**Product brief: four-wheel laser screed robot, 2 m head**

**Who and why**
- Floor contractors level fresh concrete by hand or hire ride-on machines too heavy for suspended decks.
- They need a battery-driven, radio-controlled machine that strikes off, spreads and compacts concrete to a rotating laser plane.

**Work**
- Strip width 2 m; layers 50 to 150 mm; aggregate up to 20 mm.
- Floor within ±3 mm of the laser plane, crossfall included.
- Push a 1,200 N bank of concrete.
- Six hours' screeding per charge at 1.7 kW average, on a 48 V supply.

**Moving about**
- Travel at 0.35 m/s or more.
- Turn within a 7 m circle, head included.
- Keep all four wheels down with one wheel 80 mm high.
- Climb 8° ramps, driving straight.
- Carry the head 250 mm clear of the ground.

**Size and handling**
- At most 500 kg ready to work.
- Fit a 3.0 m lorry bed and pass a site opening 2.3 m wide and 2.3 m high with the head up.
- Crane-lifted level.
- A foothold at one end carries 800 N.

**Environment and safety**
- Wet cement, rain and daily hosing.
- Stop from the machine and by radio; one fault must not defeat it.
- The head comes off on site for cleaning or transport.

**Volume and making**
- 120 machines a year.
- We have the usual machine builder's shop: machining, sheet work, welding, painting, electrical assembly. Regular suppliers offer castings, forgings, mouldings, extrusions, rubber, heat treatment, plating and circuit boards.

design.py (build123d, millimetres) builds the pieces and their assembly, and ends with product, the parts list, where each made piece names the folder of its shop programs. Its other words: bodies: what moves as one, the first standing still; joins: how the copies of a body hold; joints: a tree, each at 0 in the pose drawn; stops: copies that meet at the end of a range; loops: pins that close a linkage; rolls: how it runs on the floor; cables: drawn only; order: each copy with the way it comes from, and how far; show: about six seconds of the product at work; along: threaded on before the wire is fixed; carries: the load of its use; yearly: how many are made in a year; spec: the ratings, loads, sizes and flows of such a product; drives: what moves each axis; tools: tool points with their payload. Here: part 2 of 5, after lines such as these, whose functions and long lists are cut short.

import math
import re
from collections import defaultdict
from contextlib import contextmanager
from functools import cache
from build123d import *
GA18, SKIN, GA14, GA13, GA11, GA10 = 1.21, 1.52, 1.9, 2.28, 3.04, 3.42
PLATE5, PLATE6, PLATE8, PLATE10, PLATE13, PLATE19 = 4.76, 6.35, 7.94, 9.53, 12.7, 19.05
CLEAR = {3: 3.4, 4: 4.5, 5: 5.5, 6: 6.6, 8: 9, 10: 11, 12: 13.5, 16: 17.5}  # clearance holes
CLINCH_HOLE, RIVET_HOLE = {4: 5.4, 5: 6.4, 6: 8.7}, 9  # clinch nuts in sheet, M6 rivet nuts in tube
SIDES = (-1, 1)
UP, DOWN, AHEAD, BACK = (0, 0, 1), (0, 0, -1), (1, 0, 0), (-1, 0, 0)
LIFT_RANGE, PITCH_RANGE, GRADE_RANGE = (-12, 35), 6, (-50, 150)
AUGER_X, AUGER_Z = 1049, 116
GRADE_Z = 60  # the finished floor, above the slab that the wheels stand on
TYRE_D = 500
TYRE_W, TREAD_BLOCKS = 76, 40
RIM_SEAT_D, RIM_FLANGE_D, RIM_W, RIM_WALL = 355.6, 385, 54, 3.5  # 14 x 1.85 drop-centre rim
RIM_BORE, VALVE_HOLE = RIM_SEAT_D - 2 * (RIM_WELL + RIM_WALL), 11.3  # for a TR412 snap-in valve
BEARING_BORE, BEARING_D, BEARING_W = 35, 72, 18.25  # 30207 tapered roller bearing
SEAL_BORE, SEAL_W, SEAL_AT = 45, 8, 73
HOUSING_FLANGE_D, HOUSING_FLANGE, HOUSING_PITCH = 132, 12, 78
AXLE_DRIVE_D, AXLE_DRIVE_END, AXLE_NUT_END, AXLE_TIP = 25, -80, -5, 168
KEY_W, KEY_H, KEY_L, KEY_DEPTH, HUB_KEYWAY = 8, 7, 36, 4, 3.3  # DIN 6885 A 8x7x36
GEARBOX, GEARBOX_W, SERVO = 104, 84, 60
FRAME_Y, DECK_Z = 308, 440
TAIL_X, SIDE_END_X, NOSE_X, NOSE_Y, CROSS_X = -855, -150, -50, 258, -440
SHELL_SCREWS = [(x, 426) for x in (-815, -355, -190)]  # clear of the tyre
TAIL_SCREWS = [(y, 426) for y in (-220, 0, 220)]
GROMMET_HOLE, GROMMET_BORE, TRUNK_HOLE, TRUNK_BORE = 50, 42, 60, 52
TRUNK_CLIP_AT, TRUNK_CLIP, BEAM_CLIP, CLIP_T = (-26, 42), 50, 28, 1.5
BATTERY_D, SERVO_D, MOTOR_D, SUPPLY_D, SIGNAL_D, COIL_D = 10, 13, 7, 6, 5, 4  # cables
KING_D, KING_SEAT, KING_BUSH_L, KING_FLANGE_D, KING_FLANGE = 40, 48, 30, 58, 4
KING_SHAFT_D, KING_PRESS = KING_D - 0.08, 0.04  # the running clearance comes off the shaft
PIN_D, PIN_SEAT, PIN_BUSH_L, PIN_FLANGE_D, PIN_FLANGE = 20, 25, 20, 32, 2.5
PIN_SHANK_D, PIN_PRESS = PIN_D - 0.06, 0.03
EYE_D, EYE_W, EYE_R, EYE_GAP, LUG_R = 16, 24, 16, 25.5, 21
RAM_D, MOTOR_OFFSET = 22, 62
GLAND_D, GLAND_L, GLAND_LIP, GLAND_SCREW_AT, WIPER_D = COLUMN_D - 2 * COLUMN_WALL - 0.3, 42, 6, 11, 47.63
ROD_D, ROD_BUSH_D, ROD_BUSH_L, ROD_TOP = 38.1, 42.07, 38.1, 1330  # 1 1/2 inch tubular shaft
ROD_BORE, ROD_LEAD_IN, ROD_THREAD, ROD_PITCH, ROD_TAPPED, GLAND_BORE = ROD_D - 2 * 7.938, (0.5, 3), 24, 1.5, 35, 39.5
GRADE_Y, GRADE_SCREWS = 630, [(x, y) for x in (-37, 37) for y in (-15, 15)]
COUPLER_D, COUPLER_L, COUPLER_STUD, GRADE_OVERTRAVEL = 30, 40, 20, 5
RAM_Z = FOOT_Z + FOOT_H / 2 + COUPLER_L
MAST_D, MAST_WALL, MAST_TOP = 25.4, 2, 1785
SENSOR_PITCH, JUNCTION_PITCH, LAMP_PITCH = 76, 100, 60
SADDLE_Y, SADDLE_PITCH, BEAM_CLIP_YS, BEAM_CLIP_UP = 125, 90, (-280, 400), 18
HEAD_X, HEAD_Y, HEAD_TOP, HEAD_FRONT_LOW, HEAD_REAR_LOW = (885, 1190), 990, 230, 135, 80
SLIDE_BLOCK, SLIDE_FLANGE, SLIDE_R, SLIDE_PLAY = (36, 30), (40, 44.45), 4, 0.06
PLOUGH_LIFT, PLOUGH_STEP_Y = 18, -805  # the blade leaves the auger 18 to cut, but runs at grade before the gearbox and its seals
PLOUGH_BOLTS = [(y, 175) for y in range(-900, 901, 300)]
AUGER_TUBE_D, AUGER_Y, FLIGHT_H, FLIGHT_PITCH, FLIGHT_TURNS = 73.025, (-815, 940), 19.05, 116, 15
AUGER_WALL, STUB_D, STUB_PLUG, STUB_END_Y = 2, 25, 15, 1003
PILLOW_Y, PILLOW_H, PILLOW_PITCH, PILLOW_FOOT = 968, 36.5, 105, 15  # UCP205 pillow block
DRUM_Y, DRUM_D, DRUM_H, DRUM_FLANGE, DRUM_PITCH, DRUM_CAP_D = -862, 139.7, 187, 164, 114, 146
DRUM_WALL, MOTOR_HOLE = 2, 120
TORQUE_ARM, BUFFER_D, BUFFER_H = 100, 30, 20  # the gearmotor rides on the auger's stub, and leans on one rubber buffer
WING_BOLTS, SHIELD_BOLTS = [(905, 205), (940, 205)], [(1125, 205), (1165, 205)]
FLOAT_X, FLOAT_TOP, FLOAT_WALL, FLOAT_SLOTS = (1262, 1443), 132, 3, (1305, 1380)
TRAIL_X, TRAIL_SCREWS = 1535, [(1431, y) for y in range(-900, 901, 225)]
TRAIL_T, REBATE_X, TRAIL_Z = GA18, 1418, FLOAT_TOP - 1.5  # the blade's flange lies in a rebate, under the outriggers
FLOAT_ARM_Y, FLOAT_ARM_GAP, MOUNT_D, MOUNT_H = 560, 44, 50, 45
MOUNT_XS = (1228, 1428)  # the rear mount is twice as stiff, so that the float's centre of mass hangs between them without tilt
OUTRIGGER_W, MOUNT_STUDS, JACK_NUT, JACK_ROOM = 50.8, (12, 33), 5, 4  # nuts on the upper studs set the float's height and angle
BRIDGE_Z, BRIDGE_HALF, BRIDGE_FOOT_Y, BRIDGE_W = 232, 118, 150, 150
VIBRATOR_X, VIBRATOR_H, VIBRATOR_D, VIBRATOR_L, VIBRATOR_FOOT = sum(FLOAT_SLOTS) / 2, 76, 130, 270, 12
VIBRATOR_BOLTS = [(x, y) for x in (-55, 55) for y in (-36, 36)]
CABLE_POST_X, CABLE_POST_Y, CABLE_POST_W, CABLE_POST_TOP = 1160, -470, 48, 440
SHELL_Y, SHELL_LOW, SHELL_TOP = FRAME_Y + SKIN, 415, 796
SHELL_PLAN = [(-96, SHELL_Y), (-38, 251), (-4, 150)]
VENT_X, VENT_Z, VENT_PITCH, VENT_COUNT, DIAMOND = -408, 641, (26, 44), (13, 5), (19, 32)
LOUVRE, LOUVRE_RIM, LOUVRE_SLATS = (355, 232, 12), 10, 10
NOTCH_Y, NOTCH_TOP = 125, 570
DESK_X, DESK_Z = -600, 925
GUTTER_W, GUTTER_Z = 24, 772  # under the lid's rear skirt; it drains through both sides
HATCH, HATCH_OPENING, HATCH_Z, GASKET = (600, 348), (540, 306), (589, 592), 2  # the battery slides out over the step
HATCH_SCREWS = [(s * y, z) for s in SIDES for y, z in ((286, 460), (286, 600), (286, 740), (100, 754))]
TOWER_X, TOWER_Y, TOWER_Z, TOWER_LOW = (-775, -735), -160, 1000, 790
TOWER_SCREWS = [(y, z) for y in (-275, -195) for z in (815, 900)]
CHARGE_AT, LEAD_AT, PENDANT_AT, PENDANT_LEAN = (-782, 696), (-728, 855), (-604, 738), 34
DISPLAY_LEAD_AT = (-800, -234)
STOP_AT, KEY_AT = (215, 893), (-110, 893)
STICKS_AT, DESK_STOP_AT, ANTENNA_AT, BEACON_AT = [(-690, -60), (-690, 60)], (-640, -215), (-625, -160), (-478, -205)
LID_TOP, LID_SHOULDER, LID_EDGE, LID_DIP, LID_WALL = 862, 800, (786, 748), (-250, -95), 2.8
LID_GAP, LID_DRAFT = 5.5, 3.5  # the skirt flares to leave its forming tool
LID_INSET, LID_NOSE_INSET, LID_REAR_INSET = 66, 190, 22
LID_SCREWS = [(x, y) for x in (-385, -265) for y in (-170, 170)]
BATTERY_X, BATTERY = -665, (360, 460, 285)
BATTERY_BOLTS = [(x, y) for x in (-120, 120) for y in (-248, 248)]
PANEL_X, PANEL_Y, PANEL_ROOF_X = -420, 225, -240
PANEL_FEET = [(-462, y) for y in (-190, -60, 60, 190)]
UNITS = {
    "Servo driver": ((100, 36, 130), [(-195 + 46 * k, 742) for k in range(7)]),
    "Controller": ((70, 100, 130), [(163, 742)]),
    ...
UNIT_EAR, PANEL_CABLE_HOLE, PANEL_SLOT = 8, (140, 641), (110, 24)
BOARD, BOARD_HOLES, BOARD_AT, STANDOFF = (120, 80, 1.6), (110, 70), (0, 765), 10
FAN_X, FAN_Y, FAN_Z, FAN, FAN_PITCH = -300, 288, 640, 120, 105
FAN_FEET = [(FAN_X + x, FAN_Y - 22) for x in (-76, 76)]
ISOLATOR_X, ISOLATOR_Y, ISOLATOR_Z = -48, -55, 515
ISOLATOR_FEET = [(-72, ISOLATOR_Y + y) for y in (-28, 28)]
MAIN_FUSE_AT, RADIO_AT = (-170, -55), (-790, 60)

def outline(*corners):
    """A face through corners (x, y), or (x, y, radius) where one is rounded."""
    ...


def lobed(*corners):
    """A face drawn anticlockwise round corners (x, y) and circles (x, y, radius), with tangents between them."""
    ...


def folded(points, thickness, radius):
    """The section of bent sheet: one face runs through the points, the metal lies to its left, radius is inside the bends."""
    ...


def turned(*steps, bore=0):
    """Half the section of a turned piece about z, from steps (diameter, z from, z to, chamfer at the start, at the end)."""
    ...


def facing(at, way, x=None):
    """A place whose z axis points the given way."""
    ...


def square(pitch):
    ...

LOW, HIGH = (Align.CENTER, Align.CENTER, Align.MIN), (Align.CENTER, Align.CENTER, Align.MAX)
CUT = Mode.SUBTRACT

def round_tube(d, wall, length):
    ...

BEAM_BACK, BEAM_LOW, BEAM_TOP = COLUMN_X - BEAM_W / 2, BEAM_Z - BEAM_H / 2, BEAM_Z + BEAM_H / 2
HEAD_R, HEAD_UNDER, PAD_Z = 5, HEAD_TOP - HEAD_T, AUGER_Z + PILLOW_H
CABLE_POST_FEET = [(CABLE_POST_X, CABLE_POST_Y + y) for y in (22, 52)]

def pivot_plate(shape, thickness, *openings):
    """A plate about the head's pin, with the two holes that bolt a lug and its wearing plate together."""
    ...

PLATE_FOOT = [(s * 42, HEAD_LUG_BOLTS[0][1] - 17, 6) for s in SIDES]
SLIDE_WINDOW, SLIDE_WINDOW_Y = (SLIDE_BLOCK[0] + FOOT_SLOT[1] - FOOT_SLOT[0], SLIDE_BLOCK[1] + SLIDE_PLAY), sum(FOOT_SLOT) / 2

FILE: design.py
def slide_plate(window):
    near, far, top = SLIDE_WINDOW_Y - SLIDE_WINDOW[0] / 2 - 14, SLIDE_WINDOW_Y + SLIDE_WINDOW[0] / 2 + 14, SLIDE_BLOCK[1] / 2 + 15
    shape = outline(*PLATE_FOOT, (far, -top, 20), (far, top, 14), (near, top, 14))
    return pivot_plate(shape, PLATE6, Pos(SLIDE_WINDOW_Y, 0) * RectangleRounded(*window, SLIDE_R))


@cache
def make_slide_plate():
    return slide_plate(SLIDE_WINDOW)


@cache
def make_slide_block():
    """Its flange lies between the foot's bush and the slide plate."""
    with BuildPart() as block:
        Box(*SLIDE_FLANGE, PLATE10 - PLATE6, align=HIGH)
        with BuildSketch():
            RectangleRounded(*SLIDE_BLOCK, SLIDE_R)
        extrude(amount=PLATE6)
        Hole(PIN_D / 2)
    return block.part


MOUNT_Z = FLOAT_TOP + PLATE13
ARM_FOOT_Z, OUTRIGGER_X = MOUNT_Z + MOUNT_H + JACK_ROOM + JACK_NUT, (MOUNT_XS[0] - MOUNT_D / 2, MOUNT_XS[1] + MOUNT_D / 2)


@cache
def make_float_arm():
    foot, rear = ARM_FOOT_Z + PLATE6, HEAD_X[1]
    with BuildPart() as arm:
        with BuildSketch(Plane.XZ):
            add(outline((rear - 75, HEAD_TOP), (rear, HEAD_TOP), (rear, foot), (FLOAT_X[1], foot), (FLOAT_X[1], 255, 10), (rear - 10, 305, 20), (rear - 75, 305, 10)))
            add(outline((rear + 25, 254, 5), (FLOAT_X[1] - 45, 222, 5), (FLOAT_X[1] - 45, 240, 5), (rear + 25, 276, 5)), mode=CUT)
        extrude(amount=PLATE5 / 2, both=True)
    return arm.part


@cache
def make_arm_foot():
    half = FLOAT_ARM_GAP / 2 + 11
    with BuildPart() as foot:
        with BuildSketch():
            add(outline((HEAD_X[1], -half), (OUTRIGGER_X[1], -half, 6), (OUTRIGGER_X[1], half, 6), (HEAD_X[1], half)))
            with Locations(*[(x, 0) for x in MOUNT_XS]):
                Circle(CLEAR[10] / 2, mode=CUT)
        extrude(amount=PLATE6)
    return foot.part


@cache
def make_outrigger():
    """Bolted across the float, it sets the rubber mounts 200 apart: 75 N m a degree against the drag on the sole"""
    with BuildPart() as bar:
        with Locations((sum(OUTRIGGER_X) / 2, 0, 0)):
            Box(OUTRIGGER_X[1] - OUTRIGGER_X[0], OUTRIGGER_W, PLATE13)
        for xs, d in ((FLOAT_SLOTS, CLEAR[10]), (MOUNT_XS, 10)):
            with Locations(*[(x, 0, 0) for x in xs]):
                Hole(d / 2)
    return bar.part


PLOUGH_T, TOOL_Y = GA11, HEAD_Y + 3


@cache
def make_plough():
    with BuildPart() as blade:
        extrude(Plane.XZ * folded([(HEAD_X[0], GRADE_Z), (HEAD_X[0], 215), (HEAD_X[0] - 10, 246)], PLOUGH_T, 7), TOOL_Y, both=True)
        with BuildSketch(Plane.YZ.offset(HEAD_X[0])):
            with Locations(*PLOUGH_BOLTS):
                SlotOverall(23, CLEAR[10], rotation=90)
            add(outline((PLOUGH_STEP_Y, GRADE_Z), (TOOL_Y, GRADE_Z), (TOOL_Y, GRADE_Z + PLOUGH_LIFT), (PLOUGH_STEP_Y + 2 * PLOUGH_LIFT, GRADE_Z + PLOUGH_LIFT, 20)))
        extrude(amount=-PLOUGH_T, mode=CUT)
    return blade.part


def end_guard(corners, bolts):
    with BuildPart() as guard:
        with BuildSketch(Plane.XZ):
            add(outline(*corners))
            with Locations(*bolts):
                Circle(CLEAR[8] / 2, mode=CUT)
        extrude(amount=GA13 / 2, both=True)
    return guard.part


@cache
def make_plough_wing():
    return end_guard([(860, 222, 10), (864, 85, 20), (884, GRADE_Z, 4), (920, 150, 30), (958, 186, 8), (958, 222, 6)], WING_BOLTS)


@cache
def make_side_shield():
    return end_guard([(1107, 222, 6), (1107, 188, 6), (1196, 188, 15), (1200, 108, 30), (1262, 72, 60), (1337, GRADE_Z, 4), (1330, 222, 12)], SHIELD_BOLTS)


AUGER_L, AUGER_BORE = AUGER_Y[1] - AUGER_Y[0], AUGER_TUBE_D - 2 * AUGER_WALL
FLIGHT_R, FLIGHT_T = (AUGER_TUBE_D + FLIGHT_H) / 2 + 0.15, 3


@cache
def make_auger_tube():
    return round_tube(AUGER_TUBE_D, AUGER_WALL, AUGER_L)


@cache
def make_flight():
    """Flat bar wound on edge, left-handed: it carries the surplus away from the gearbox, and out at the far end."""
    with BuildPart() as flight:
        with BuildLine():
            Helix(FLIGHT_PITCH, FLIGHT_PITCH, FLIGHT_R, lefthand=True)
        with BuildSketch(Plane.XZ):
            with Locations((FLIGHT_R, 0)):
                Rectangle(FLIGHT_H, FLIGHT_T)
        first = sweep(is_frenet=True, clean=False)
        with Locations(*[(0, 0, k * FLIGHT_PITCH) for k in range(1, FLIGHT_TURNS)]):
            add(first, clean=False)
    return flight.part


def auger_stub(length, keyway_at=None):
    with BuildPart() as stub:
        revolve(turned((AUGER_BORE - 0.3, -STUB_PLUG, 0, 2), (AUGER_TUBE_D - 1, 0, 5, 0, 1), (STUB_D - 0.02, 5, length, 0, 1)), Axis.Z)
        if keyway_at:
            with BuildSketch(Plane.YZ.offset(STUB_D / 2 - KEY_DEPTH)):
                with Locations((0, keyway_at)):
                    SlotOverall(KEY_L + 0.2, KEY_W, rotation=90)
            extrude(amount=KEY_H, mode=CUT)
    return stub.part


AUGER_KEY_AT = AUGER_Y[0] - DRUM_Y


@cache
def make_drive_stub():
    return auger_stub(STUB_END_Y + AUGER_Y[0], AUGER_KEY_AT)


@cache
def make_idle_stub():
    return auger_stub(STUB_END_Y - AUGER_Y[1])


@cache
def make_guard_flange():
    with BuildPart() as flange:
        with BuildSketch():
            RectangleRounded(DRUM_FLANGE, DRUM_FLANGE, 25)
            Circle(MOTOR_HOLE / 2, mode=CUT)
            with Locations(*square(DRUM_PITCH)):
                Circle(CLEAR[6] / 2, mode=CUT)
        extrude(amount=GA11)
    return flange.part


@cache
def make_guard_drum():
    return round_tube(DRUM_D, DRUM_WALL, DRUM_H)


@cache
def make_guard_cap():
    with BuildPart() as cap:
        with BuildSketch():
            Circle(DRUM_CAP_D / 2)
            Circle(GROMMET_HOLE / 2, mode=CUT)
        extrude(amount=GA11)
    return cap.part


SLOT_MOUTH, SLOT_W, SLOT_LIP, SLOT_DEPTH = 10.5, 20, 5, 14  # T-slots for M10 nuts


def float_section():
    """Outline and two voids of the extrusion, about the point of its sole midway between the T-slots."""
    (front, rear), top, w = FLOAT_X, FLOAT_TOP, FLOAT_WALL
    slot = lambda x: [(x + s * h / 2, top - z) for s, run in ((1, 1), (-1, -1)) for h, z in [(SLOT_MOUTH, 0), (SLOT_MOUTH, SLOT_LIP), (SLOT_W, SLOT_LIP), (SLOT_W, SLOT_DEPTH)][::run]]
    boss = lambda x: [(x + SLOT_W / 2 + w, top - 4), (x + SLOT_W / 2 + w, top - SLOT_DEPTH - w), (x - SLOT_W / 2 - w, top - SLOT_DEPTH - w), (x - SLOT_W / 2 - w, top - 4)]
    web, sole = VIBRATOR_X, GRADE_Z + w
    skin = [(front, top), (front, GRADE_Z + 30), (front + 40, GRADE_Z), (rear, GRADE_Z), (rear, TRAIL_Z), (REBATE_X, TRAIL_Z), (REBATE_X, top), *slot(FLOAT_SLOTS[1]), *slot(FLOAT_SLOTS[0])]
    voids = [[(front + w, top - 4), (front + w, GRADE_Z + 31.5), (front + 41, sole), (web - w / 2, sole), (web - w / 2, top - 4), *boss(FLOAT_SLOTS[0])],
             [(web + w / 2, top - 4), (web + w / 2, sole), (rear - w, sole), (rear - w, top - 5.5), (FLOAT_SLOTS[1] + SLOT_W / 2 + w, top - 5.5), *boss(FLOAT_SLOTS[1])[1:]]]
    return [[(x - VIBRATOR_X, z - GRADE_Z) for x, z in ring] for ring in (skin, *voids)]


@cache
def make_float():
    skin, *voids = float_section()
    with BuildPart() as beam:
        with BuildSketch(Plane.XZ):
            add(outline(*skin))
            for void in voids:
                add(outline(*void), mode=CUT)
        extrude(amount=HEAD_Y, both=True)
        with Locations(*[(x - VIBRATOR_X, y, TRAIL_Z - GRADE_Z) for x, y in TRAIL_SCREWS]):
            Hole(RIVET_HOLE / 2, 6)
    return beam.part


@cache
def make_float_cap():
    """Welded all round, it shuts both chambers; the T-slots run through it."""
    with BuildPart() as cap:
        extrude(Plane.XZ * outline(*float_section()[0]), GA11 / 2, both=True)
    return cap.part


@cache
def make_trailing_blade():
    with BuildPart() as blade:
        section = folded([(REBATE_X + 1, TRAIL_Z), (FLOAT_X[1] + 4, TRAIL_Z), (TRAIL_X - 16, GRADE_Z + 3), (TRAIL_X, GRADE_Z)], TRAIL_T, 3)
        extrude(Plane.XZ * section, HEAD_Y + 10, both=True)
        with Locations(*[(x, y, TRAIL_Z + TRAIL_T) for x, y in TRAIL_SCREWS]):
            Hole(CLEAR[6] / 2, TRAIL_T)
    return blade.part


@cache
def make_bridge():
    h, foot = BRIDGE_Z - FLOAT_TOP - PLATE5, BRIDGE_FOOT_Y + 20
    with BuildPart() as bridge:
        hat = folded([(-foot, 0), (-BRIDGE_HALF, 0), (-BRIDGE_HALF + 48, h), (BRIDGE_HALF - 48, h), (BRIDGE_HALF, 0), (foot, 0)], PLATE5, 5)
        extrude(Plane.YZ * hat, BRIDGE_W / 2, both=True)
        with Locations(*[(x - VIBRATOR_X, s * BRIDGE_FOOT_Y, PLATE5) for x in FLOAT_SLOTS for s in SIDES], *[(x, y, h + PLATE5) for x, y in VIBRATOR_BOLTS]):
            Hole(CLEAR[10] / 2, PLATE5)
    return bridge.part


POST_CLIP = (-10, -24, CABLE_POST_TOP - HEAD_TOP)


@cache
def make_cable_post():
    with BuildPart() as post:
        extrude(Plane.YZ * folded([(-38, POST_CLIP[2] - GA11), (0, POST_CLIP[2] - GA11), (0, 0), (68, 0)], GA11, 4), CABLE_POST_W / 2, both=True)
        with Locations(*[(0, y - CABLE_POST_Y, GA11) for _, y in CABLE_POST_FEET]):
            Hole(CLEAR[6] / 2, GA11)
        with Locations(POST_CLIP):
            Hole(CLINCH_HOLE[6] / 2, GA11)
    return post.part


# ---------------------------------------------------------------- body

def vent_centres():
    (across, up), (columns, rows) = VENT_PITCH, VENT_COUNT
    return [(VENT_X + (c - (columns - 1 - r % 2) / 2) * across, VENT_Z + (r / 2 - (rows - 1) / 2) * up) for r in range(2 * rows - 1) for c in range(columns - r % 2)]


@cache
def make_shell():
    half = [(TAIL_X - SKIN, SHELL_Y), *SHELL_PLAN]
    with BuildPart() as shell:
        extrude(Plane.XY.offset(SHELL_LOW) * folded([(x, -y) for x, y in half] + half[::-1], SKIN, 3), DESK_Z - SHELL_LOW)
        extrude(Plane.XZ * outline((DESK_X, GUTTER_Z, 3), (DESK_X + GUTTER_W, GUTTER_Z, 3), (DESK_X + GUTTER_W, SHELL_TOP), (10, SHELL_TOP), (10, DESK_Z + 1), (DESK_X, DESK_Z + 1)), SHELL_Y, both=True, mode=CUT)
        with BuildSketch(Plane.YZ.offset(-20)):
            add(outline((-NOTCH_Y, SHELL_LOW), (NOTCH_Y, SHELL_LOW), (NOTCH_Y, NOTCH_TOP, 12), (-NOTCH_Y, NOTCH_TOP, 12)))
        extrude(amount=30, mode=CUT)
        diamond = outline((DIAMOND[0] / 2, 0), (0, DIAMOND[1] / 2), (-DIAMOND[0] / 2, 0), (0, -DIAMOND[1] / 2))
        slit = Solid.extrude(Plane.XZ.offset(SHELL_Y + 1) * diamond, (0, 2 * SHELL_Y + 2, 0))
        with Locations(*[(x, 0, z) for x, z in vent_centres()]):
            add(slit, mode=CUT)
        with BuildSketch(Plane.XZ):
            with Locations(*SHELL_SCREWS):
                Circle(CLEAR[6] / 2)
        extrude(amount=SHELL_Y, both=True, mode=CUT)
        for at, d in ((CHARGE_AT, 32.5), (LEAD_AT, 20.5)):
            with Locations(facing((at[0], -SHELL_Y, at[1]), (0, -1, 0))):
                Hole(d / 2, SKIN)
    return shell.part


@cache
def make_desk():
    back, lip = TAIL_X - SKIN, DESK_X + GUTTER_W
    with BuildPart() as desk:
        extrude(Plane.XZ * folded([(lip, SHELL_TOP - 1), (lip, GUTTER_Z), (DESK_X, GUTTER_Z), (DESK_X, DESK_Z), (back, DESK_Z), (back, SHELL_LOW)], SKIN, 3), FRAME_Y, both=True)
        with BuildSketch(Plane.YZ.offset(back)):
            with Locations((0, HATCH_Z[1])):
                RectangleRounded(*HATCH_OPENING, 6)
        extrude(amount=SKIN, mode=CUT)
        for holes, d in ((TAIL_SCREWS, CLEAR[6]), (TOWER_SCREWS + HATCH_SCREWS, CLINCH_HOLE[5])):
            with Locations(*[facing((back, y, z), (-1, 0, 0)) for y, z in holes]):
                Hole(d / 2, SKIN)
        with Locations(*[facing((DESK_X, y, z), (1, 0, 0)) for y, z in (STOP_AT, KEY_AT)], *[(x, y, DESK_Z) for x, y in (*STICKS_AT, DESK_STOP_AT)]):
            Hole(22.5 / 2, SKIN)
        with Locations((*ANTENNA_AT, DESK_Z)):
            Hole(20.5 / 2, SKIN)
        with Locations((*DISPLAY_LEAD_AT, DESK_Z)):
            Hole(GROMMET_HOLE / 2, SKIN)
        with Locations(*[(RADIO_AT[0], RADIO_AT[1] + s * 63, DESK_Z) for s in SIDES]):
            Hole(CLEAR[4] / 2, SKIN)
    return desk.part


def hatch_sheet(thickness, opening=None):
    with BuildPart() as sheet:
        with BuildSketch(Plane.YZ):
            with Locations((0, HATCH_Z[0])):
                RectangleRounded(*HATCH, 12)
            if opening:
                with Locations((0, HATCH_Z[1])):
                    RectangleRounded(*opening, 6, mode=CUT)
            with Locations(*HATCH_SCREWS):
                Circle(CLEAR[5] / 2, mode=CUT)
            with Locations(*TAIL_SCREWS):
                Circle(CLEAR[6] / 2, mode=CUT)
        extrude(amount=-thickness)
    return sheet.part


@cache
def make_hatch():
    return hatch_sheet(GA14)


@cache
def make_hatch_gasket():
    return hatch_sheet(GASKET, HATCH_OPENING)


TOWER_BACK = TAIL_X - 2 * SKIN
TOWER_FACE = Plane(((TOWER_X[0] + TOWER_X[1]) / 2, (TOWER_Y - SHELL_Y) / 2, (TOWER_Z + DESK_Z) / 2), x_dir=(0, 1, 0), z_dir=(TOWER_Z - DESK_Z, 0, TOWER_X[1] - TOWER_X[0]))


@cache
def make_tower():
    with BuildPart() as tower:
        section = folded([(TOWER_X[1] - (TOWER_X[1] - TOWER_X[0]) / (TOWER_Z - DESK_Z), DESK_Z + 1), (TOWER_X[0], TOWER_Z), (TOWER_BACK, TOWER_Z), (TOWER_BACK, TOWER_LOW)], SKIN, 3)
        extrude(Plane.XZ.offset(-TOWER_Y) * section, SHELL_Y + TOWER_Y)
        with Locations(*[facing((TOWER_BACK, y, z), (-1, 0, 0)) for y, z in TOWER_SCREWS]):
            Hole(CLEAR[5] / 2, SKIN)
        with Locations(TOWER_FACE):
            Hole(22.5 / 2, 2 * SKIN)
    return tower.part


def tower_cheek(*foot):
    with BuildPart() as cheek:
        extrude(Plane.XZ * outline((TOWER_X[1], DESK_Z), (TOWER_X[0], TOWER_Z, 3 + SKIN), (TOWER_BACK, TOWER_Z, 3 + SKIN), *foot), SKIN)
    return cheek.part


@cache
def make_outer_cheek():
    return tower_cheek((TOWER_BACK, TOWER_LOW), (TOWER_X[0] - 25, TOWER_LOW, 10), (TOWER_X[0], DESK_Z - 25, 20))


@cache
def make_inner_cheek():
    return tower_cheek((TOWER_BACK, DESK_Z))


def lid_plan(roll, out):
    """One level of the lid, so far outside the shell's plan; roll runs from 0 at the shoulder to 1 at the crown."""
    side, nose, rear = (roll * inset for inset in (LID_INSET, LID_NOSE_INSET, LID_REAR_INSET))
    (x0, y0), (x1, y1), (x2, y2) = SHELL_PLAN
    half = [(DESK_X + 13 + rear, y0 - side, 8 + 16 * roll), (x0 - nose, y0 - side, 38), (x1 - nose, y1 - side, 75), (x2 - nose, y2 - 0.7 * side, 195)]
    points = [Vector(x, y) for x, y, _ in half] + [Vector(x, -y) for x, y, _ in half[::-1]]
    normals = [(b - a).normalized().rotate(Axis.Z, 90) for a, b in zip(points, points[1:] + points[:1])]
    moved = [p + (a + b) * (out / (1 + a.dot(b))) for p, a, b in zip(points, normals[-1:] + normals, normals)]
    return outline(*[(p.X, p.Y, r + out) for p, (_, _, r) in zip(moved, half + half[::-1])])


def lid_flare(z):
    return LID_GAP + (LID_SHOULDER - z) * math.tan(math.radians(LID_DRAFT))


def lid_body(wall, low):
    """The lid's outer skin, or with a wall the room inside it: a drafted skirt that rolls over into a crown, most gently at the nose."""
    angles = [math.radians(a) for a in (0, 18, 36, 54, 70, 84)]
    heights = [LID_SHOULDER + (LID_TOP - LID_SHOULDER - wall) * math.sin(a) / math.sin(angles[-1]) for a in angles]
    crown = [Plane.XY.offset(z) * lid_plan(1 - math.cos(a), lid_flare(z) - wall * math.sqrt(math.cos(a))) for a, z in zip(angles, heights)]
    with BuildPart() as body:
        loft([Plane.XY.offset(low) * lid_plan(0, lid_flare(low) - wall), crown[0]])
        loft(crown)
    return body.part


def lid_edge():
    """The trimmed edge of the skirt, seen from the side."""
    return [(DESK_X - 10, LID_EDGE[0]), (LID_DIP[0], LID_EDGE[0], 200), (LID_DIP[1], LID_EDGE[1], 200), (40, LID_EDGE[1])]


@cache
def make_lid():
    with BuildPart() as lid:
        add(lid_body(0, LID_EDGE[1] - 10))
        add(lid_body(LID_WALL, LID_EDGE[1] - 12), mode=CUT)
        extrude(Plane.XZ * outline(*lid_edge(), (40, 700), (DESK_X - 10, 700)), 400, both=True, mode=CUT)
        with Locations(*[(x, y, LID_TOP) for x, y in LID_SCREWS]):
            Hole(8 / 2, 2 * LID_WALL)
        with Locations((*BEACON_AT, LID_TOP)):
            Hole(22.5 / 2, 2 * LID_WALL)
    return lid.part


def unit_screws():
    return [(y, z + s * (size[2] / 2 + UNIT_EAR)) for size, places in UNITS.values() for y, z in places for s in SIDES]


def board_screws():
    return [(BOARD_AT[0] + x * BOARD_HOLES[0] / 2, BOARD_AT[1] + y * BOARD_HOLES[1] / 2) for x in SIDES for y in SIDES]


@cache
def make_panel():
    roof = LID_TOP - LID_WALL
    with BuildPart() as panel:
        section = folded([(PANEL_FEET[0][0] - 14, DECK_Z), (PANEL_X, DECK_Z), (PANEL_X, roof - PLATE5), (PANEL_ROOF_X, roof - PLATE5)], PLATE5, 6)
        extrude(Plane.XZ * section, PANEL_Y, both=True)
        with Locations(*[(x, y, DECK_Z + PLATE5) for x, y in PANEL_FEET]):
            Hole(CLEAR[6] / 2, PLATE5)
        with Locations(*[(x, y, roof) for x, y in LID_SCREWS]):
            Hole(CLINCH_HOLE[6] / 2, PLATE5)
        with BuildSketch(Plane.YZ.offset(PANEL_X)):
            with Locations(*unit_screws()):
                Circle(4 / 2)
            with Locations(*board_screws()):
                Circle(4.2 / 2)
            with Locations(PANEL_CABLE_HOLE):
                SlotOverall(*PANEL_SLOT)
        extrude(amount=-PLATE5, mode=CUT)
    return panel.part


FAN_RINGS = range(15, 60, 11)


def guard_slot(inner, outer):
    """A quarter of a ring, between two spokes."""
    with BuildSketch(mode=Mode.PRIVATE) as slot:
        Circle(outer)
        Circle(inner, mode=CUT)
        with Locations((2, 2)):
            Rectangle(outer, outer, align=(Align.MIN, Align.MIN), mode=Mode.INTERSECT)
    return slot.sketch


@cache
def make_fan_bracket():
    with BuildPart() as bracket:
        extrude(Plane.YZ * folded([(-38, 0), (0, 0), (0, FAN_Z + 70 - DECK_Z)], GA11, 4), 88, both=True)
        with Locations(*[(x - FAN_X, y - FAN_Y, GA11) for x, y in FAN_FEET]):
            Hole(CLEAR[6] / 2, GA11)
        with BuildSketch(Plane.XZ):
            with Locations((0, FAN_Z - DECK_Z)):
                for r in FAN_RINGS[:-1]:  # finger guard
                    with PolarLocations(0, 4):
                        add(guard_slot(r + 1.5, r + FAN_RINGS.step - 1.5))
                with Locations(*square(FAN_PITCH)):
                    Circle(CLINCH_HOLE[4] / 2)
        extrude(amount=GA11, mode=CUT)
    return bracket.part


@cache
def make_isolator_bracket():
    with BuildPart() as bracket:
        extrude(Plane.XZ * folded([(-38, 0), (0, 0), (0, ISOLATOR_Z + 40 - DECK_Z)], GA11, 4), 42, both=True)
        with Locations(*[(x - ISOLATOR_X, y - ISOLATOR_Y, GA11) for x, y in ISOLATOR_FEET]):
            Hole(CLEAR[6] / 2, GA11)
        with Locations(facing((0, 0, ISOLATOR_Z - DECK_Z), (1, 0, 0))):
            Hole(22.5 / 2, GA11)
    return bracket.part


@cache
def make_interface_board():
    with BuildPart() as board:
        with BuildSketch():
            RectangleRounded(*BOARD[:2], 3)
            with GridLocations(*BOARD_HOLES, 2, 2):
                Circle(3.2 / 2, mode=CUT)
        extrude(amount=BOARD[2])
    return board.part


# ---------------------------------------------------------------- bought: fasteners and machine elements

HEXAGON = {4: 7, 6: 10, 8: 13, 10: 16, 12: 18, 16: 24, 20: 30}


@cache
def make_socket_screw(d, length):
    head, key = {3: (5.5, 2.5), 4: (7, 3), 5: (8.5, 4), 6: (10, 5), 8: (13, 6), 10: (16, 8), 12: (18, 10)}[d]
    with BuildPart() as screw:
        revolve(turned((d, -length, 0, min(0.6, 0.12 * d)), (head, 0, d, 0, 0.1 * d)), Axis.Z)
        with BuildSketch(Plane.XY.offset(d)):
            RegularPolygon(key / 2, 6, major_radius=False)
        extrude(amount=-0.55 * d, mode=CUT)
    return screw.part


@cache
def make_button_screw(d, length):
    head, key, h = {5: 9.5, 6: 10.5, 8: 14}[d], {5: 3, 6: 4, 8: 5}[d], 0.55 * d
    with BuildPart() as screw:
        revolve(Plane.XZ * outline((0, -length), (d / 2 - 0.6, -length), (d / 2, 0.6 - length), (d / 2, 0), (head / 2, 0), (head / 2, 0.7 * h, 0.7 * h), (0.62 * key, h), (0, h)), Axis.Z)
        with BuildSketch(Plane.XY.offset(h)):
            RegularPolygon(key / 2, 6, major_radius=False)
        extrude(amount=-0.6 * h, mode=CUT)
    return screw.part


@cache
def make_hex_bolt(d, length):
    with BuildPart() as bolt:
        revolve(turned((d, -length, 0, 0.6)), Axis.Z)
        with BuildSketch():
            RegularPolygon(HEXAGON[d] / 2, 6, major_radius=False)
        extrude(amount={6: 4, 8: 5.3, 10: 6.4, 12: 7.5, 16: 10}[d])
    return bolt.part


@cache
def make_wheel_bolt():
    with BuildPart() as bolt:
        revolve(turned((12, -25, 0, 0.6), (26, 0, 3.6, 0, 1.8)), Axis.Z)
        with BuildSketch():
            RegularPolygon(16 / 2, 6, major_radius=False)
        extrude(amount=11.5)
    return bolt.part


@cache
def make_rod_bolt():
    with BuildPart() as bolt:
        revolve(turned((ROD_THREAD, -65, 0, 1.2)), Axis.Z)
        with BuildSketch():
            RegularPolygon(36 / 2, 6, major_radius=False)
        extrude(amount=15)
    return bolt.part


@cache
def make_lifting_eye():
    with BuildPart() as eye:
        revolve(turned((10, -25, 0, 0.6), (28, 0, 12, 0, 3)), Axis.Z)
        with BuildSketch(Plane.XZ):
            with Locations((0, 28)):
                Circle(23)
                Circle(13, mode=CUT)
        extrude(amount=5, both=True)
    return eye.part


@cache
def make_grease_nipple():
    with BuildPart() as nipple:
        revolve(turned((6, -5, 0, 0.6), (4.5, 0, 6), (6.5, 6, 10, 1, 1.5)), Axis.Z)
        with BuildSketch():
            RegularPolygon(7 / 2, 6, major_radius=False)
        extrude(amount=3)
    return nipple.part


@cache
def make_tyre_valve():
    with BuildPart() as valve:
        under = -RIM_WALL - 0.2
        revolve(turned((8, under - 24, under - 8, 1), (VALVE_HOLE + 1.2, under - 8, under, 2), (VALVE_HOLE, under, 0), (16, 0, 4, 0, 2), bore=3), Axis.Z)
    return valve.part


@cache
def make_jack_nut():
    with BuildPart() as nut:
        with BuildSketch():
            RegularPolygon(HEXAGON[10] / 2, 6, major_radius=False)
            Circle(10 / 2, mode=CUT)
        extrude(amount=JACK_NUT)
    return nut.part


@cache
def make_rod_coupler():
    with BuildPart() as coupler:
        revolve(turned((20, 0, 10, 0.5), (COUPLER_D, 10, COUPLER_L - 4, 1, 1), (20, COUPLER_L - 4, COUPLER_L), (12, COUPLER_L, COUPLER_L + COUPLER_STUD, 0, 1)), Axis.Z)
        Cylinder(12 / 2, 20, align=LOW, mode=CUT)
    return coupler.part


@cache
def make_set_screw(d, length):
    with BuildPart() as screw:
        revolve(turned((d, -length, 0, 0.6)), Axis.Z)
        with BuildSketch():
            RegularPolygon(d / 4, 6, major_radius=False)
        extrude(amount=-d / 2, mode=CUT)
    return screw.part


@cache
def make_lock_nut(d):
    body = {4: 3.2, 8: 6.8, 10: 8.4, 12: 10.8, 16: 14.8, 20: 18}[d]
    with BuildPart() as nut:
        with BuildSketch():
            RegularPolygon(HEXAGON[d] / 2, 6, major_radius=False)
        extrude(amount=body)
        revolve(turned((0.94 * HEXAGON[d], body, body + max(0.3 * d, 1.8), 0, 0.07 * HEXAGON[d])), Axis.Z)
        Hole(d / 2)
    return nut.part


SEALING_WASHER, WEDGE_WASHER = (6.4, 19, 2), (10.7, 16.6, 2)  # bore, outside, thickness
WASHERS = {8: (8.4, 16, 1.6), 10: (10.5, 20, 2), 12: (13, 24, 2.5), 16: (17, 30, 3), 20: (21, 37, 3)}


def ring(bore, outside, length):
    return round_tube(outside, (outside - bore) / 2, length)


@cache
def make_washer(d):
    return ring(*WASHERS[d])


@cache
def make_sealing_washer():
    return ring(*SEALING_WASHER)


@cache
def make_wedge_washer():
    return ring(*WEDGE_WASHER)


@cache
def make_rivet_nut():
    with BuildPart() as nut:
        revolve(turned((RIVET_HOLE, -19, 0, 0.5)), Axis.Z)  # as it goes in: setting it raises a bulge behind the wall
        Cylinder(6 / 2, 17, align=HIGH, mode=CUT)
        Cylinder(7.5 / 2, 6, align=HIGH, mode=CUT)
    return nut.part


@cache
def make_clinch_nut(d):
    body, height = {4: (7.9, 2), 5: (8.7, 2), 6: (11, 4)}[d]
    with BuildPart() as nut:
        revolve(turned((CLINCH_HOLE[d], -0.9, 0), (body, 0, height), bore=d), Axis.Z)
    return nut.part


@cache
def make_standoff():
    return ring(3, 4.2, STANDOFF)


@cache
def make_panel_nut(d):
    with BuildPart() as nut:
        with BuildSketch():
            RegularPolygon(d / 2 + 3.5, 6, major_radius=False)
            Circle(d / 2, mode=CUT)
        extrude(amount=5)
    return nut.part


@cache
def make_tee_nut():
    with BuildPart() as nut:
        Box(SLOT_W - 1, 24, 8.4, align=HIGH)
        Hole(10 / 2)
    return nut.part


@cache
def make_axle_nut():
    with BuildPart() as nut:
        revolve(turned((44, -11.3, -8), (50, -8, 0), bore=BEARING_BORE), Axis.Z)
        with PolarLocations(25, 4):
            Box(4, 5, 24, mode=CUT)
    return nut.part


@cache
def make_key():
    with BuildPart() as key:
        with BuildSketch():
            SlotOverall(KEY_L, KEY_W)
        extrude(amount=KEY_H)
    return key.part


@cache
def make_bearing_cone():
    """Cone with its rollers; its large face lies on z = 0."""
    with BuildPart() as cone:
        revolve(Plane.XZ * outline((17.5, 0), (26, 0), (26, 2), (32.7, 3.5), (29.2, 17), (17.5, 17)), Axis.Z)
    return cone.part


@cache
def make_bearing_cup():
    with BuildPart() as cup:
        revolve(Plane.XZ * outline((32.8, 3.25), (BEARING_D / 2, 3.25), (BEARING_D / 2, BEARING_W), (28.9, BEARING_W)), Axis.Z)
    return cup.part


@cache
def make_shaft_seal():
    with BuildPart() as seal:
        r, out = SEAL_BORE / 2, BEARING_D / 2
        revolve(Plane.XZ * outline((r, 1), (r + 2.5, 1), (r + 3.5, SEAL_W - 2), (out - 2, SEAL_W - 2), (out - 2, 0), (out, 0), (out, SEAL_W), (r, SEAL_W), (r, 7), (r + 1, 5), (r, 3)), Axis.Z)
    return seal.part


def flanged_bush(bore, outside, length, flange_d, flange):
    with BuildPart() as bush:
        revolve(turned((outside, -length, 0, 0.5), (flange_d, 0, flange), bore=bore), Axis.Z)
    return bush.part


@cache
def make_king_bush():
    return flanged_bush(KING_D, KING_SEAT + KING_PRESS, KING_BUSH_L, KING_FLANGE_D, KING_FLANGE)


@cache
def make_link_bush():
    return flanged_bush(PIN_D, PIN_SEAT + PIN_PRESS, PIN_BUSH_L, PIN_FLANGE_D, PIN_FLANGE)


@cache
def make_rod_bush():
    return ring(ROD_D + 0.08, ROD_BUSH_D + 0.08, ROD_BUSH_L)


@cache
def make_rod_wiper():
    r, out = ROD_D / 2, WIPER_D / 2
    with BuildPart() as wiper:
        revolve(Plane.XZ * outline((r + 1, 0), (out, 0), (out, GLAND_LIP), (out - 1.5, GLAND_LIP), (r + 2.5, GLAND_LIP - 2), (r + 0.6, GLAND_LIP + 1), (r, GLAND_LIP + 1), (r, GLAND_LIP - 1)), Axis.Z)
    return wiper.part


@cache
def make_pillow_block():
    """Shaft along z, base toward +y."""
    with BuildPart() as block:
        with BuildSketch():
            add(outline((-70, PILLOW_H), (-70, PILLOW_H - PILLOW_FOOT, 3), (70, PILLOW_H - PILLOW_FOOT, 3), (70, PILLOW_H)))
        extrude(amount=19, both=True)
        extrude(lobed((0, 0, 34), (40, PILLOW_H - PILLOW_FOOT), (-40, PILLOW_H - PILLOW_FOOT)), 13, both=True)
        Hole(34.1 / 2)
        with Locations(*[facing((s * PILLOW_PITCH / 2, PILLOW_H, 0), (0, 1, 0)) for s in SIDES]):
            Hole(CLEAR[10] / 2, PILLOW_FOOT)
        with Locations(facing((0, -33, 0), (0, -1, 0))):
            Cylinder(3.5, 9, align=LOW)  # grease nipple
    return block.part

@cache
def make_pillow_insert():
    with BuildPart() as insert:
        revolve(turned((38, -15.5, -13.1), (34, -13.1, 13.1), (38, 13.1, 26), bore=STUB_D), Axis.Z)
        with Locations(facing((19, 0, 20), (1, 0, 0))):
            Hole(6 / 2, 8)
    return insert.part


@cache
def make_rubber_mount():
    r, (lower, upper) = MOUNT_D / 2, MOUNT_STUDS
    with BuildPart() as mount:
        revolve(Plane.XZ * outline((0, -lower), (5, -lower), (5, 0), (r, 0), (r, 4), (r - 4, MOUNT_H / 2, 50), (r, MOUNT_H - 4), (r, MOUNT_H),
                                   (5, MOUNT_H), (5, MOUNT_H + upper), (0, MOUNT_H + upper)), Axis.Z)
    return mount.part


@cache
def make_torque_buffer():
    with BuildPart() as buffer:
        revolve(turned((8, -12, 0, 0.6), (BUFFER_D, 0, BUFFER_H)), Axis.Z)
        with Locations((0, 0, BUFFER_H)):
            Hole(8 / 2, 9)
    return buffer.part


@cache
def make_grommet(sheet, hole=GROMMET_HOLE, bore=GROMMET_BORE):
    with BuildPart() as grommet:
        revolve(turned((hole + 3, -sheet - 3, -sheet, 1), (hole, -sheet, 0), (hole + 8, 0, 3, 0, 1), bore=bore), Axis.Z)
    return grommet.part


@cache
def make_slot_grommet():
    length, height = PANEL_SLOT
    with BuildPart() as grommet:
        for lip, start, end in ((1.5, -PLATE5 - 3, -PLATE5), (0, -PLATE5, 0), (4, 0, 3)):
            with BuildSketch(Plane.XY.offset(start)):
                SlotOverall(length + 2 * lip, height + 2 * lip)
                SlotOverall(length - 8, height - 8, mode=CUT)
            extrude(amount=end - start)
    return grommet.part


@cache
def make_tyre():
    seat, top, flange, half, inner = RIM_SEAT_D / 2, TYRE_D / 2, RIM_FLANGE_D / 2, TYRE_W / 2, RIM_W / 2 - RIM_WALL
    wall = [(seat, inner - 2), (seat + 2, inner), (flange + 1, inner), (flange + 8, half, 12), (top - 4, half, 22), (top, 8, 80)]
    with BuildPart() as tyre:
        revolve(Plane.XZ * outline(*wall, *[(r, -z, *round_) for r, z, *round_ in wall[::-1]]), Axis.Z)
        for side in SIDES:
            with Locations((0, 0, side * (half / 2 + 5))):
                with PolarLocations(top, TREAD_BLOCKS, side * 90 / TREAD_BLOCKS):
                    Box(20, 11, half, mode=CUT)
    return tyre.part


@cache
def make_star_knob():
    with BuildPart() as knob:
        revolve(turned((8, 0, 52, 0.6), (18, 52, 68)), Axis.Z)
        with BuildSketch(Plane.XY.offset(68)):
            Circle(26)
            with PolarLocations(30, 6):
                Circle(9, mode=CUT)
        extrude(amount=14)
    return knob.part


# ---------------------------------------------------------------- bought: drives

def servo_socket(size, length):
    """The mouth of a servo's hybrid socket for power, brake and encoder."""
    return facing((size / 2 + 10, 0, 0.75 * length), AHEAD)


def servo_body(size, length, side_socket=True):
    """Brushless servo along z: stator, spring-applied brake, encoder cap and socket."""
    with BuildPart() as servo:
        for start, end, shrink in ((0, 0.62, 0), (0.62, 0.64, 4), (0.64, 0.85, 0), (0.85, 1, 6)):
            with BuildSketch(Plane.XY.offset(start * length)):
                RectangleRounded(size - shrink, size - shrink, size / 7)
            extrude(amount=(end - start) * length)
        if side_socket:
            with Locations(servo_socket(size, length)):
                Cylinder(M23 / 2, 14, align=HIGH)
    return servo.part


M23, M23_NECK, M23_THREAD, PLUG_OUTLET = 23, 26, 12, facing((44, 0, 26), AHEAD)  # M23x1 round connectors


def plug_neck(length):
    """An M23 socket on a neck; the plug seats on z = 0."""
    with BuildPart() as socket:
        revolve(turned((M23_NECK, -length, 0), (M23, 0, M23_THREAD, 0, 0.6)), Axis.Z)
    return socket.part


@cache
def make_motor_plug():
    with BuildPart() as plug:
        revolve(turned((28, 0, 16, 0, 1), (24, 16, 39, 0, 4)), Axis.Z)
        with Locations(PLUG_OUTLET):
            Cylinder(9, PLUG_OUTLET.position.X, align=HIGH)
        Cylinder(M23 / 2, M23_THREAD + 1, align=LOW, mode=CUT)
    return plug.part


WHEEL_SERVO_AT, WHEEL_SERVO_L = GEARBOX / 2 + 58, 165
WHEEL_SERVO = facing((WHEEL_SERVO_AT, 0, -GEARBOX_W / 2 - 2), AHEAD, DOWN)


@cache
def make_wheel_gearmotor():
    """Output along z, flange on z = 0, motor along x."""
    with BuildPart() as case:
        with BuildSketch():
            RectangleRounded(GEARBOX, GEARBOX, 14)
        extrude(amount=-GEARBOX_W)
        with Locations(facing((GEARBOX / 2, 0, -GEARBOX_W / 2 - 2), (1, 0, 0))):
            Cylinder(32, WHEEL_SERVO_AT - GEARBOX / 2, align=LOW)  # planetary first stages
        with Locations(WHEEL_SERVO):
            add(servo_body(SERVO, WHEEL_SERVO_L))
        revolve(turned((40.1, -GEARBOX_W, -70), (60.2, -70, -14), (40.1, -14, 0)), Axis.Z, mode=CUT)
        with Locations(*square(HOUSING_PITCH)):
            Hole(10 / 2, 20)
    return case.part


def hollow_output(start, end, wheel, set_screw=None):
    with BuildPart() as output:
        revolve(turned((40, start, wheel[0]), (60, *wheel), (40, wheel[1], end), bore=AXLE_DRIVE_D), Axis.Z)
        Box(AXLE_DRIVE_D / 2 + HUB_KEYWAY, KEY_W, 400, align=(Align.MIN, Align.CENTER, Align.CENTER), mode=CUT)
        if set_screw:
            with Locations(facing((-20, 0, set_screw), BACK)):
                Hole(6 / 2, 10)
    return output.part


@cache
def make_wheel_output():
    return hollow_output(-GEARBOX_W, -1, (-69.9, -14.1))


AUGER_CASE_H, AUGER_SERVO_L, AUGER_NECK, AUGER_SET_SCREW = 100, 185, 28, 44
AUGER_SERVO, AUGER_SOCKET = facing((0, AUGER_CASE_H, 0), (0, 1, 0), DOWN), Pos(0, 0, AUGER_SERVO_L + AUGER_NECK)
BUFFER_SEAT = facing((TORQUE_ARM, HEAD_UNDER - BUFFER_H - AUGER_Z, 0), (0, 1, 0))


@cache
def make_auger_gearmotor():
    """Output along z, motor along +y, torque arm along +x."""
    seat = BUFFER_SEAT.position.Y
    with BuildPart() as case:
        extrude(lobed((0, 0, 44), (40, AUGER_CASE_H), (-40, AUGER_CASE_H)), 36, both=True)
        extrude(outline((35, seat - 35), (TORQUE_ARM + 15, seat - 14), (TORQUE_ARM + 15, seat), (35, seat)), 15, both=True)
        with Locations(BUFFER_SEAT):
            Hole(8 / 2, 14)
        with Locations(AUGER_SERVO):
            add(servo_body(80, AUGER_SERVO_L, side_socket=False))
        with Locations(AUGER_SERVO * AUGER_SOCKET):
            add(plug_neck(AUGER_NECK))
        revolve(turned((40.1, -36, -22), (60.2, -22, 22), (40.1, 22, 36)), Axis.Z, mode=CUT)
    return case.part


@cache
def make_auger_output():
    return hollow_output(-38, AUGER_SET_SCREW + 7, (-21.9, 21.9), AUGER_SET_SCREW)


def cylinder_eye(way):
    with BuildPart() as eye:
        with BuildSketch(Plane.XZ):
            add(lobed((0, 0, EYE_R), (way * 11, way * 35), (-way * 11, way * 35)))
            Circle(EYE_D / 2, mode=CUT)
        extrude(amount=EYE_W / 2, both=True)
    return eye.part


GEAR_CASE, RAM_NUT, CYLINDER_MOTOR_L = (35, 75), 15, 120


def motor_end(motor_side):
    return Rot(0, 0, motor_side) * Pos(MOTOR_OFFSET, 0, GEAR_CASE[1] + CYLINDER_MOTOR_L)


def cylinder_sockets(motor_side):
    """The mouths of the sockets for power and for feedback."""
    return [motor_end(motor_side) * Pos(0, s * 14, 12) for s in SIDES]


@cache
def make_cylinder_case(size):
    """An electric cylinder along z from its rear eye, whose pin lies along y; the motor stands beside the tube."""
    shut, stroke, motor_side = size
    with BuildPart() as case:
        add(cylinder_eye(1))
        with Locations(Rot(0, 0, motor_side)):
            with Locations((MOTOR_OFFSET / 2, 0, GEAR_CASE[0])):
                Box(MOTOR_OFFSET + 60, 62, GEAR_CASE[1] - GEAR_CASE[0], align=LOW)
        fillet(case.edges().filter_by(Axis.Z).filter_by(lambda e: abs(e.length - GEAR_CASE[1] + GEAR_CASE[0]) < 0.01), 24)
        with Locations(motor_end(motor_side)):
            Cylinder(28, CYLINDER_MOTOR_L, align=HIGH)
        with Locations(*cylinder_sockets(motor_side)):
            Cylinder(7, 12, align=HIGH)
        revolve(turned((42, GEAR_CASE[1], shut - 65), (45, shut - 65, shut - 48, 0, 3)), Axis.Z)
        revolve(turned((34.1, GEAR_CASE[1], GEAR_CASE[1] + RAM_NUT + stroke), (RAM_D + 0.1, GEAR_CASE[1] + RAM_NUT + stroke, shut)), Axis.Z, mode=CUT)
    return case.part


@cache
def make_cylinder_ram(size):
    tail = GEAR_CASE[1] - size[0]
    with BuildPart() as ram:
        add(cylinder_eye(-1))
        revolve(turned((34, tail, tail + RAM_NUT), (RAM_D, tail + RAM_NUT, -35)), Axis.Z)
    return ram.part


SHOE_TOP, GRADE_STROKE, GRADE_BARREL, GRADE_SERVO_L = BEAM_TOP + PLATE6, GRADE_RANGE[1] - GRADE_RANGE[0] + 2 * GRADE_OVERTRAVEL, 300, 145
GRADE_SERVO = Pos(0, 0, GRADE_BARREL) * Rot(0, 0, -90)


@cache
def make_grade_case():
    with BuildPart() as case:
        with BuildSketch():
            RectangleRounded(88, 50, 6)
            with Locations(*GRADE_SCREWS):
                Circle(CLEAR[6] / 2, mode=CUT)
        extrude(amount=10)
        with BuildSketch():
            RectangleRounded(48, 48, 6)
        extrude(amount=GRADE_BARREL)
        Cylinder(36 / 2, 6, align=HIGH)
        with Locations(GRADE_SERVO):
            add(servo_body(SERVO - 3, GRADE_SERVO_L))
        revolve(turned((RAM_D + 0.1, -6, 30), (34.1, 30, 30 + RAM_NUT + GRADE_STROKE)), Axis.Z, mode=CUT)
    return case.part


@cache
def make_grade_ram():
    nut = SHOE_TOP + 30 + GRADE_OVERTRAVEL - GRADE_RANGE[0] - RAM_Z
    with BuildPart() as ram:
        revolve(turned((RAM_D, 0, nut, 0.5), (34, nut, nut + RAM_NUT)), Axis.Z)
        Cylinder(12 / 2, 28, align=LOW, mode=CUT)
    return ram.part


VIBRATOR_SOCKET = facing((0, VIBRATOR_D / 2 + 24, 0), (0, 1, 0))


@cache
def make_vibrator():
    """Shaft along z, feet toward -y; the weights run under the end caps."""
    r, end, seat = VIBRATOR_D / 2, VIBRATOR_L / 2, VIBRATOR_FOOT - VIBRATOR_H
    with BuildPart() as case:
        revolve(Plane.XZ * outline((0, -end), (r - 3, -end, 18), (r - 3, -72), (r + 3, -72), (r + 3, -62), (r - 12, -62), (r - 12, 62), (r + 3, 62), (r + 3, 72), (r - 3, 72), (r - 3, end, 18), (0, end)), Axis.Z)
        with PolarLocations(r - 9, 9, 10, 180):
            Box(10, 3, 124)
        with BuildSketch():
            add(outline((-72, -VIBRATOR_H), (72, -VIBRATOR_H), (72, seat), (42, seat), (36, -30), (-36, -30), (-42, seat), (-72, seat)))
        extrude(amount=54, both=True)
        with Locations((0, r + 2, 0)):
            Box(56, 36, 64)  # terminal box
        with Locations(VIBRATOR_SOCKET):
            add(plug_neck(4))
        revolve(turned((2 * r - 10, 14 - end, -74), (17.1, -74, 74), (2 * r - 10, 74, end - 14)), Axis.Z, mode=CUT)
        with Locations(*[facing((x, seat, y), (0, 1, 0)) for x, y in VIBRATOR_BOLTS]):
            Hole(CLEAR[10] / 2, VIBRATOR_FOOT)
        with Locations(*[facing((0, 3 - r, s * 90), (0, -1, 0)) for s in SIDES]):
            Hole(4 / 2, 6)  # drains
    return case.part


@cache
def make_vibrator_rotor():
    with BuildPart() as rotor:
        revolve(turned((26, -112, -74.1), (17, -74.1, 74.1), (26, 74.1, 112)), Axis.Z)
        for side in SIDES:
            with BuildSketch(Plane.XY.offset(side * 82)):
                Circle(52)
                Rectangle(110, 60, align=(Align.CENTER, Align.MIN), mode=CUT)
            extrude(amount=side * 24)
    return rotor.part


# ---------------------------------------------------------------- bought: electrics

@cache
def make_battery():
    with BuildPart() as battery:
        Box(*BATTERY, align=LOW)
        fillet(battery.edges().filter_by(Axis.Z), 12)
        with BuildSketch():
            RectangleRounded(BATTERY[0] - 60, BATTERY[1] + 64, 8)
            with Locations(*BATTERY_BOLTS):
                Circle(CLEAR[6] / 2, mode=CUT)
        extrude(amount=4)
        with Locations(*[(x, y, BATTERY[2]) for x, y in BATTERY_POSTS.values()]):
            Cylinder(11, 14, align=LOW)
        with BuildSketch(Plane.YZ.offset(-BATTERY[0] / 2)):  # recessed handles
            with Locations(*[(s * 130, BATTERY[2] - 70) for s in SIDES]):
                RectangleRounded(110, 34, 10)
        extrude(amount=22, mode=CUT)
    return battery.part


BATTERY_POSTS = {"plus": (150, -200), "minus": (150, 200), "charge": (-110, -120), "data": (150, 60)}  # sealed, keyed sockets


def eared_case(depth, width, height, hole=4, fins=0):
    """A case that stands on z = 0, with a fixing ear at each end of its height, which lies along y."""
    with BuildPart() as case:
        Box(width, height, depth, align=LOW)
        fillet(case.edges().filter_by(Axis.Z), 3)
        with BuildSketch():
            RectangleRounded(width - 8, height + 4 * UNIT_EAR - 2, 3)
            with GridLocations(0, height + 2 * UNIT_EAR, 1, 2):
                Circle(CLEAR[hole] / 2, mode=CUT)
        extrude(amount=3)
        if fins:
            with Locations(*[(width / 2, 0, depth * (k + 1) / (fins + 1)) for k in range(fins)]):
                Box(12, height, 4, mode=CUT)
    return case.part


def terminals(name):
    """Where the plugs and terminals of a panel unit lie on its face: (x, y)."""
    _, width, height = UNITS[name][0]
    if name == "Fuse block":
        return [(x, y) for x in (-18, 18) for y in range(42, -43, -12)]
    if name == "Controller":
        return [(x, y) for y in (48, -48) for x in (-36, -12, 12, 36)]
    rows = {"Servo driver": (0.36, 0.12, -0.12, -0.36), "Motor driver": (0.4, 0.2, 0, -0.2, -0.4)}.get(name, (0.38, 0, -0.38))
    return [(-3, f * height) for f in rows]


PLUG = 8


@cache
def make_unit(name):
    size = UNITS[name][0]
    with BuildPart() as unit:
        add(eared_case(*size, fins=5 if "driver" in name or name == "Converter" else 0))
        with Locations(*[(x, y, size[0]) for x, y in terminals(name)]):
            Box(20, 10, PLUG, align=LOW)
    return unit.part


@cache
def make_main_fuse():
    return eared_case(38, 40, 80, 6)


@cache
def make_radio():
    return eared_case(40, 80, 110)


@cache
def make_tilt_sensor():
    return eared_case(42, 44, SENSOR_PITCH - 2 * UNIT_EAR, 6)


JUNCTION_SOCKETS = [facing((-82, -60 - 24 * k, 30), BACK) for k in range(5)] + [facing((82, -160, 30), AHEAD)]


@cache
def make_junction_box():
    with BuildPart() as box:
        with Locations((0, -115, 0)):
            Box(140, 150, 80, align=LOW)
        fillet(box.edges().filter_by(Axis.Z), 10)
        with Locations((0, -115, 62)):
            Box(144, 154, 4)  # rim of its cover
        with Locations(*JUNCTION_SOCKETS):
            Cylinder(8, 12, align=HIGH)
        with BuildSketch():
            with Locations((0, -14)):
                RectangleRounded(JUNCTION_PITCH + 24, 56, 6)
            with GridLocations(JUNCTION_PITCH, 0, 2, 1):
                Circle(CLEAR[6] / 2, mode=CUT)
        extrude(amount=3)
    return box.part


@cache
def make_lamp():
    with BuildPart() as lamp:
        with BuildSketch():
            RectangleRounded(30, LAMP_PITCH + 20, 5)
            with GridLocations(0, LAMP_PITCH, 1, 2):
                Circle(CLEAR[6] / 2, mode=CUT)
        extrude(amount=3)
        extrude(Plane.XZ * outline((-12, 3), (12, 3), (40, 30), (26, 60)), 14, both=True)
        with BuildSketch(Plane.YZ.offset(24)):
            with Locations((0, 52)):
                RectangleRounded(96, 78, 14)
        extrude(amount=40)
        add(make_lamp_lens(), mode=CUT)
    return lamp.part


@cache
def make_lamp_lens():
    with BuildPart() as lens:
        with BuildSketch(Plane.YZ.offset(60)):
            with Locations((0, 52)):
                RectangleRounded(86, 68, 10)
        extrude(amount=12)
        with BuildSketch(Plane.YZ.offset(58)):  # its rim lies behind the bezel
            with Locations((0, 52)):
                RectangleRounded(91, 73, 12)
        extrude(amount=2)
    return lens.part


@cache
def make_fan():
    with BuildPart() as fan:
        with BuildSketch():
            RectangleRounded(FAN, FAN, 6)
            Circle(FAN / 2 - 3, mode=CUT)
            Circle(22)
            with PolarLocations(39, 4):
                Rectangle(40, 3)
            with Locations(*square(FAN_PITCH)):
                Circle(CLEAR[4] / 2, mode=CUT)
        extrude(amount=25)
    return fan.part


@cache
def make_fan_guard():
    with BuildPart() as guard:
        with BuildSketch():
            RectangleRounded(FAN, FAN, 6)
            for r in FAN_RINGS[:-1]:
                with PolarLocations(0, 4):
                    add(guard_slot(r + 1, r + FAN_RINGS.step - 1), mode=CUT)
            with Locations(*square(FAN_PITCH)):
                Circle(CLEAR[4] / 2, mode=CUT)
        extrude(amount=2)
    return guard.part


@cache
def make_louvre():
    width, height, depth = LOUVRE
    pitch = (height - 2 * LOUVRE_RIM) / LOUVRE_SLATS
    with BuildPart() as louvre:
        with BuildSketch():
            RectangleRounded(width, height, 5)
            Rectangle(width - 2 * LOUVRE_RIM, height - 2 * LOUVRE_RIM, mode=CUT)
        extrude(amount=depth)
        with BuildSketch(Plane.YZ):
            with GridLocations(pitch, 0, LOUVRE_SLATS, 1):
                add(outline((-pitch / 2 - 2, 0.5), (-pitch / 2 + 1, 0.5), (pitch / 2 + 2, depth - 1), (pitch / 2 - 1, depth - 1)))
        extrude(amount=width / 2 - LOUVRE_RIM, both=True)
    return louvre.part


def clip_eye(bore):
    """The middle of a P-clip's loop; its screw stands at the origin, and the cables run along y."""
    return Pos(bore / 2 + 10, 0, bore / 2 + CLIP_T)


@cache
def make_p_clip(bore):
    eye = clip_eye(bore).position
    with BuildPart() as clip:
        with BuildSketch(Plane.XZ):
            add(outline((-8, 0), (eye.X, 0), (eye.X, 2 * CLIP_T), (-8, 2 * CLIP_T)))
            with Locations((eye.X, eye.Z)):
                Circle(bore / 2 + CLIP_T)
                Circle(bore / 2, mode=CUT)
        extrude(amount=8, both=True)
        Cylinder(CLEAR[6] / 2, 2 * CLIP_T, align=LOW, mode=CUT)
    return clip.part


@cache
def make_cable_saddle():
    half = SADDLE_PITCH / 2
    with BuildPart() as saddle:
        side = [(half + 8, 0), (half + 8, 3), (half - 6, 3), (half - 6, SERVO_D + 3, 4)]
        extrude(Plane.YZ * outline(*side, *[(-y, *rest) for y, *rest in side[::-1]], (9 - half, 0), (9 - half, SERVO_D, 2), (half - 9, SERVO_D, 2), (half - 9, 0)), 9, both=True)
        with Locations(*[(0, s * half, 3) for s in SIDES]):
            Hole(CLEAR[6] / 2, 3)
    return saddle.part


@cache
def make_mast_cap():
    with BuildPart() as cap:
        bore = MAST_D - 2 * MAST_WALL
        ribs = [rib for z in (-12, -8, -4) for rib in ((bore + 0.8, z, z + 1.5, 0.7), (bore - 2, z + 1.5, z + 4))]
        revolve(turned(*ribs, (MAST_D, 0, 4, 0, 2)), Axis.Z)
    return cap.part


def panel_device(neck, length, *corners, bore=0):
    """A round device with a threaded neck below z = 0; corners (radius, z, rounding) give what stands out."""
    with BuildPart() as device:
        revolve(Plane.XZ * outline((bore / 2, -length), (neck / 2, -length), (neck / 2, 0), *corners, (bore / 2, corners[-1][1])), Axis.Z)
    return device.part


@cache
def make_stop_button():
    return panel_device(22, 40, (15, 0), (15, 10), (9, 10), (9, 22), (21, 22), (21, 36, 10))


@cache
def make_key_switch():
    with BuildPart() as switch:
        add(panel_device(22, 40, (15, 0), (15, 8, 2)))
        Box(3, 20, 28, align=LOW)
    return switch.part


@cache
def make_joystick():
    return panel_device(22, 45, (22, 0), (22, 5), (7, 22), (5, 22), (5, 32), (11, 38), (11, 56, 9))


@cache
def make_beacon():
    return panel_device(22, 20, (36, 0), (36, 16), (31, 18), (29, 58, 16))


@cache
def make_antenna():
    return panel_device(20, 16, (14, 0), (14, 10), (6, 18), (4, 62, 3))


@cache
def make_charge_socket():
    return panel_device(32, 35, (33, 0), (33, 5), (28, 5), (28, 26, 6))


@cache
def make_isolator():
    with BuildPart() as switch:
        add(panel_device(22, 45, (34, 0), (34, 14, 4)))
        with Locations((0, 0, 14)):
            Box(16, 62, 24, align=LOW)
    return switch.part


@cache
def make_display():
    with BuildPart() as display:
        add(panel_device(22, 18, (20, 0), (20, 4)))
        with BuildSketch():
            RectangleRounded(120, 66, 5)
        extrude(amount=8)
    return display.part


@cache
def make_cable_gland():
    with BuildPart() as gland:
        add(panel_device(20, 12, (12, 0), (12, 26, 6)))
        with BuildSketch():
            RegularPolygon(12.5, 6, major_radius=False)
        extrude(amount=6)
        Hole(10.2 / 2)
    return gland.part


@cache
def make_pendant():
    with BuildPart() as pendant:
        with BuildSketch():
            add(outline((-22, -88, 12), (22, -88, 12), (30, 88, 16), (-30, 88, 16)))
        extrude(amount=28)
        fillet(pendant.faces().sort_by(Axis.Z)[-1].edges(), 6)
        with Locations((0, 0, 28)):
            with GridLocations(20, 26, 2, 5):
                Cylinder(6, 2, align=LOW)
    return pendant.part


RECEIVER_CAP = 32
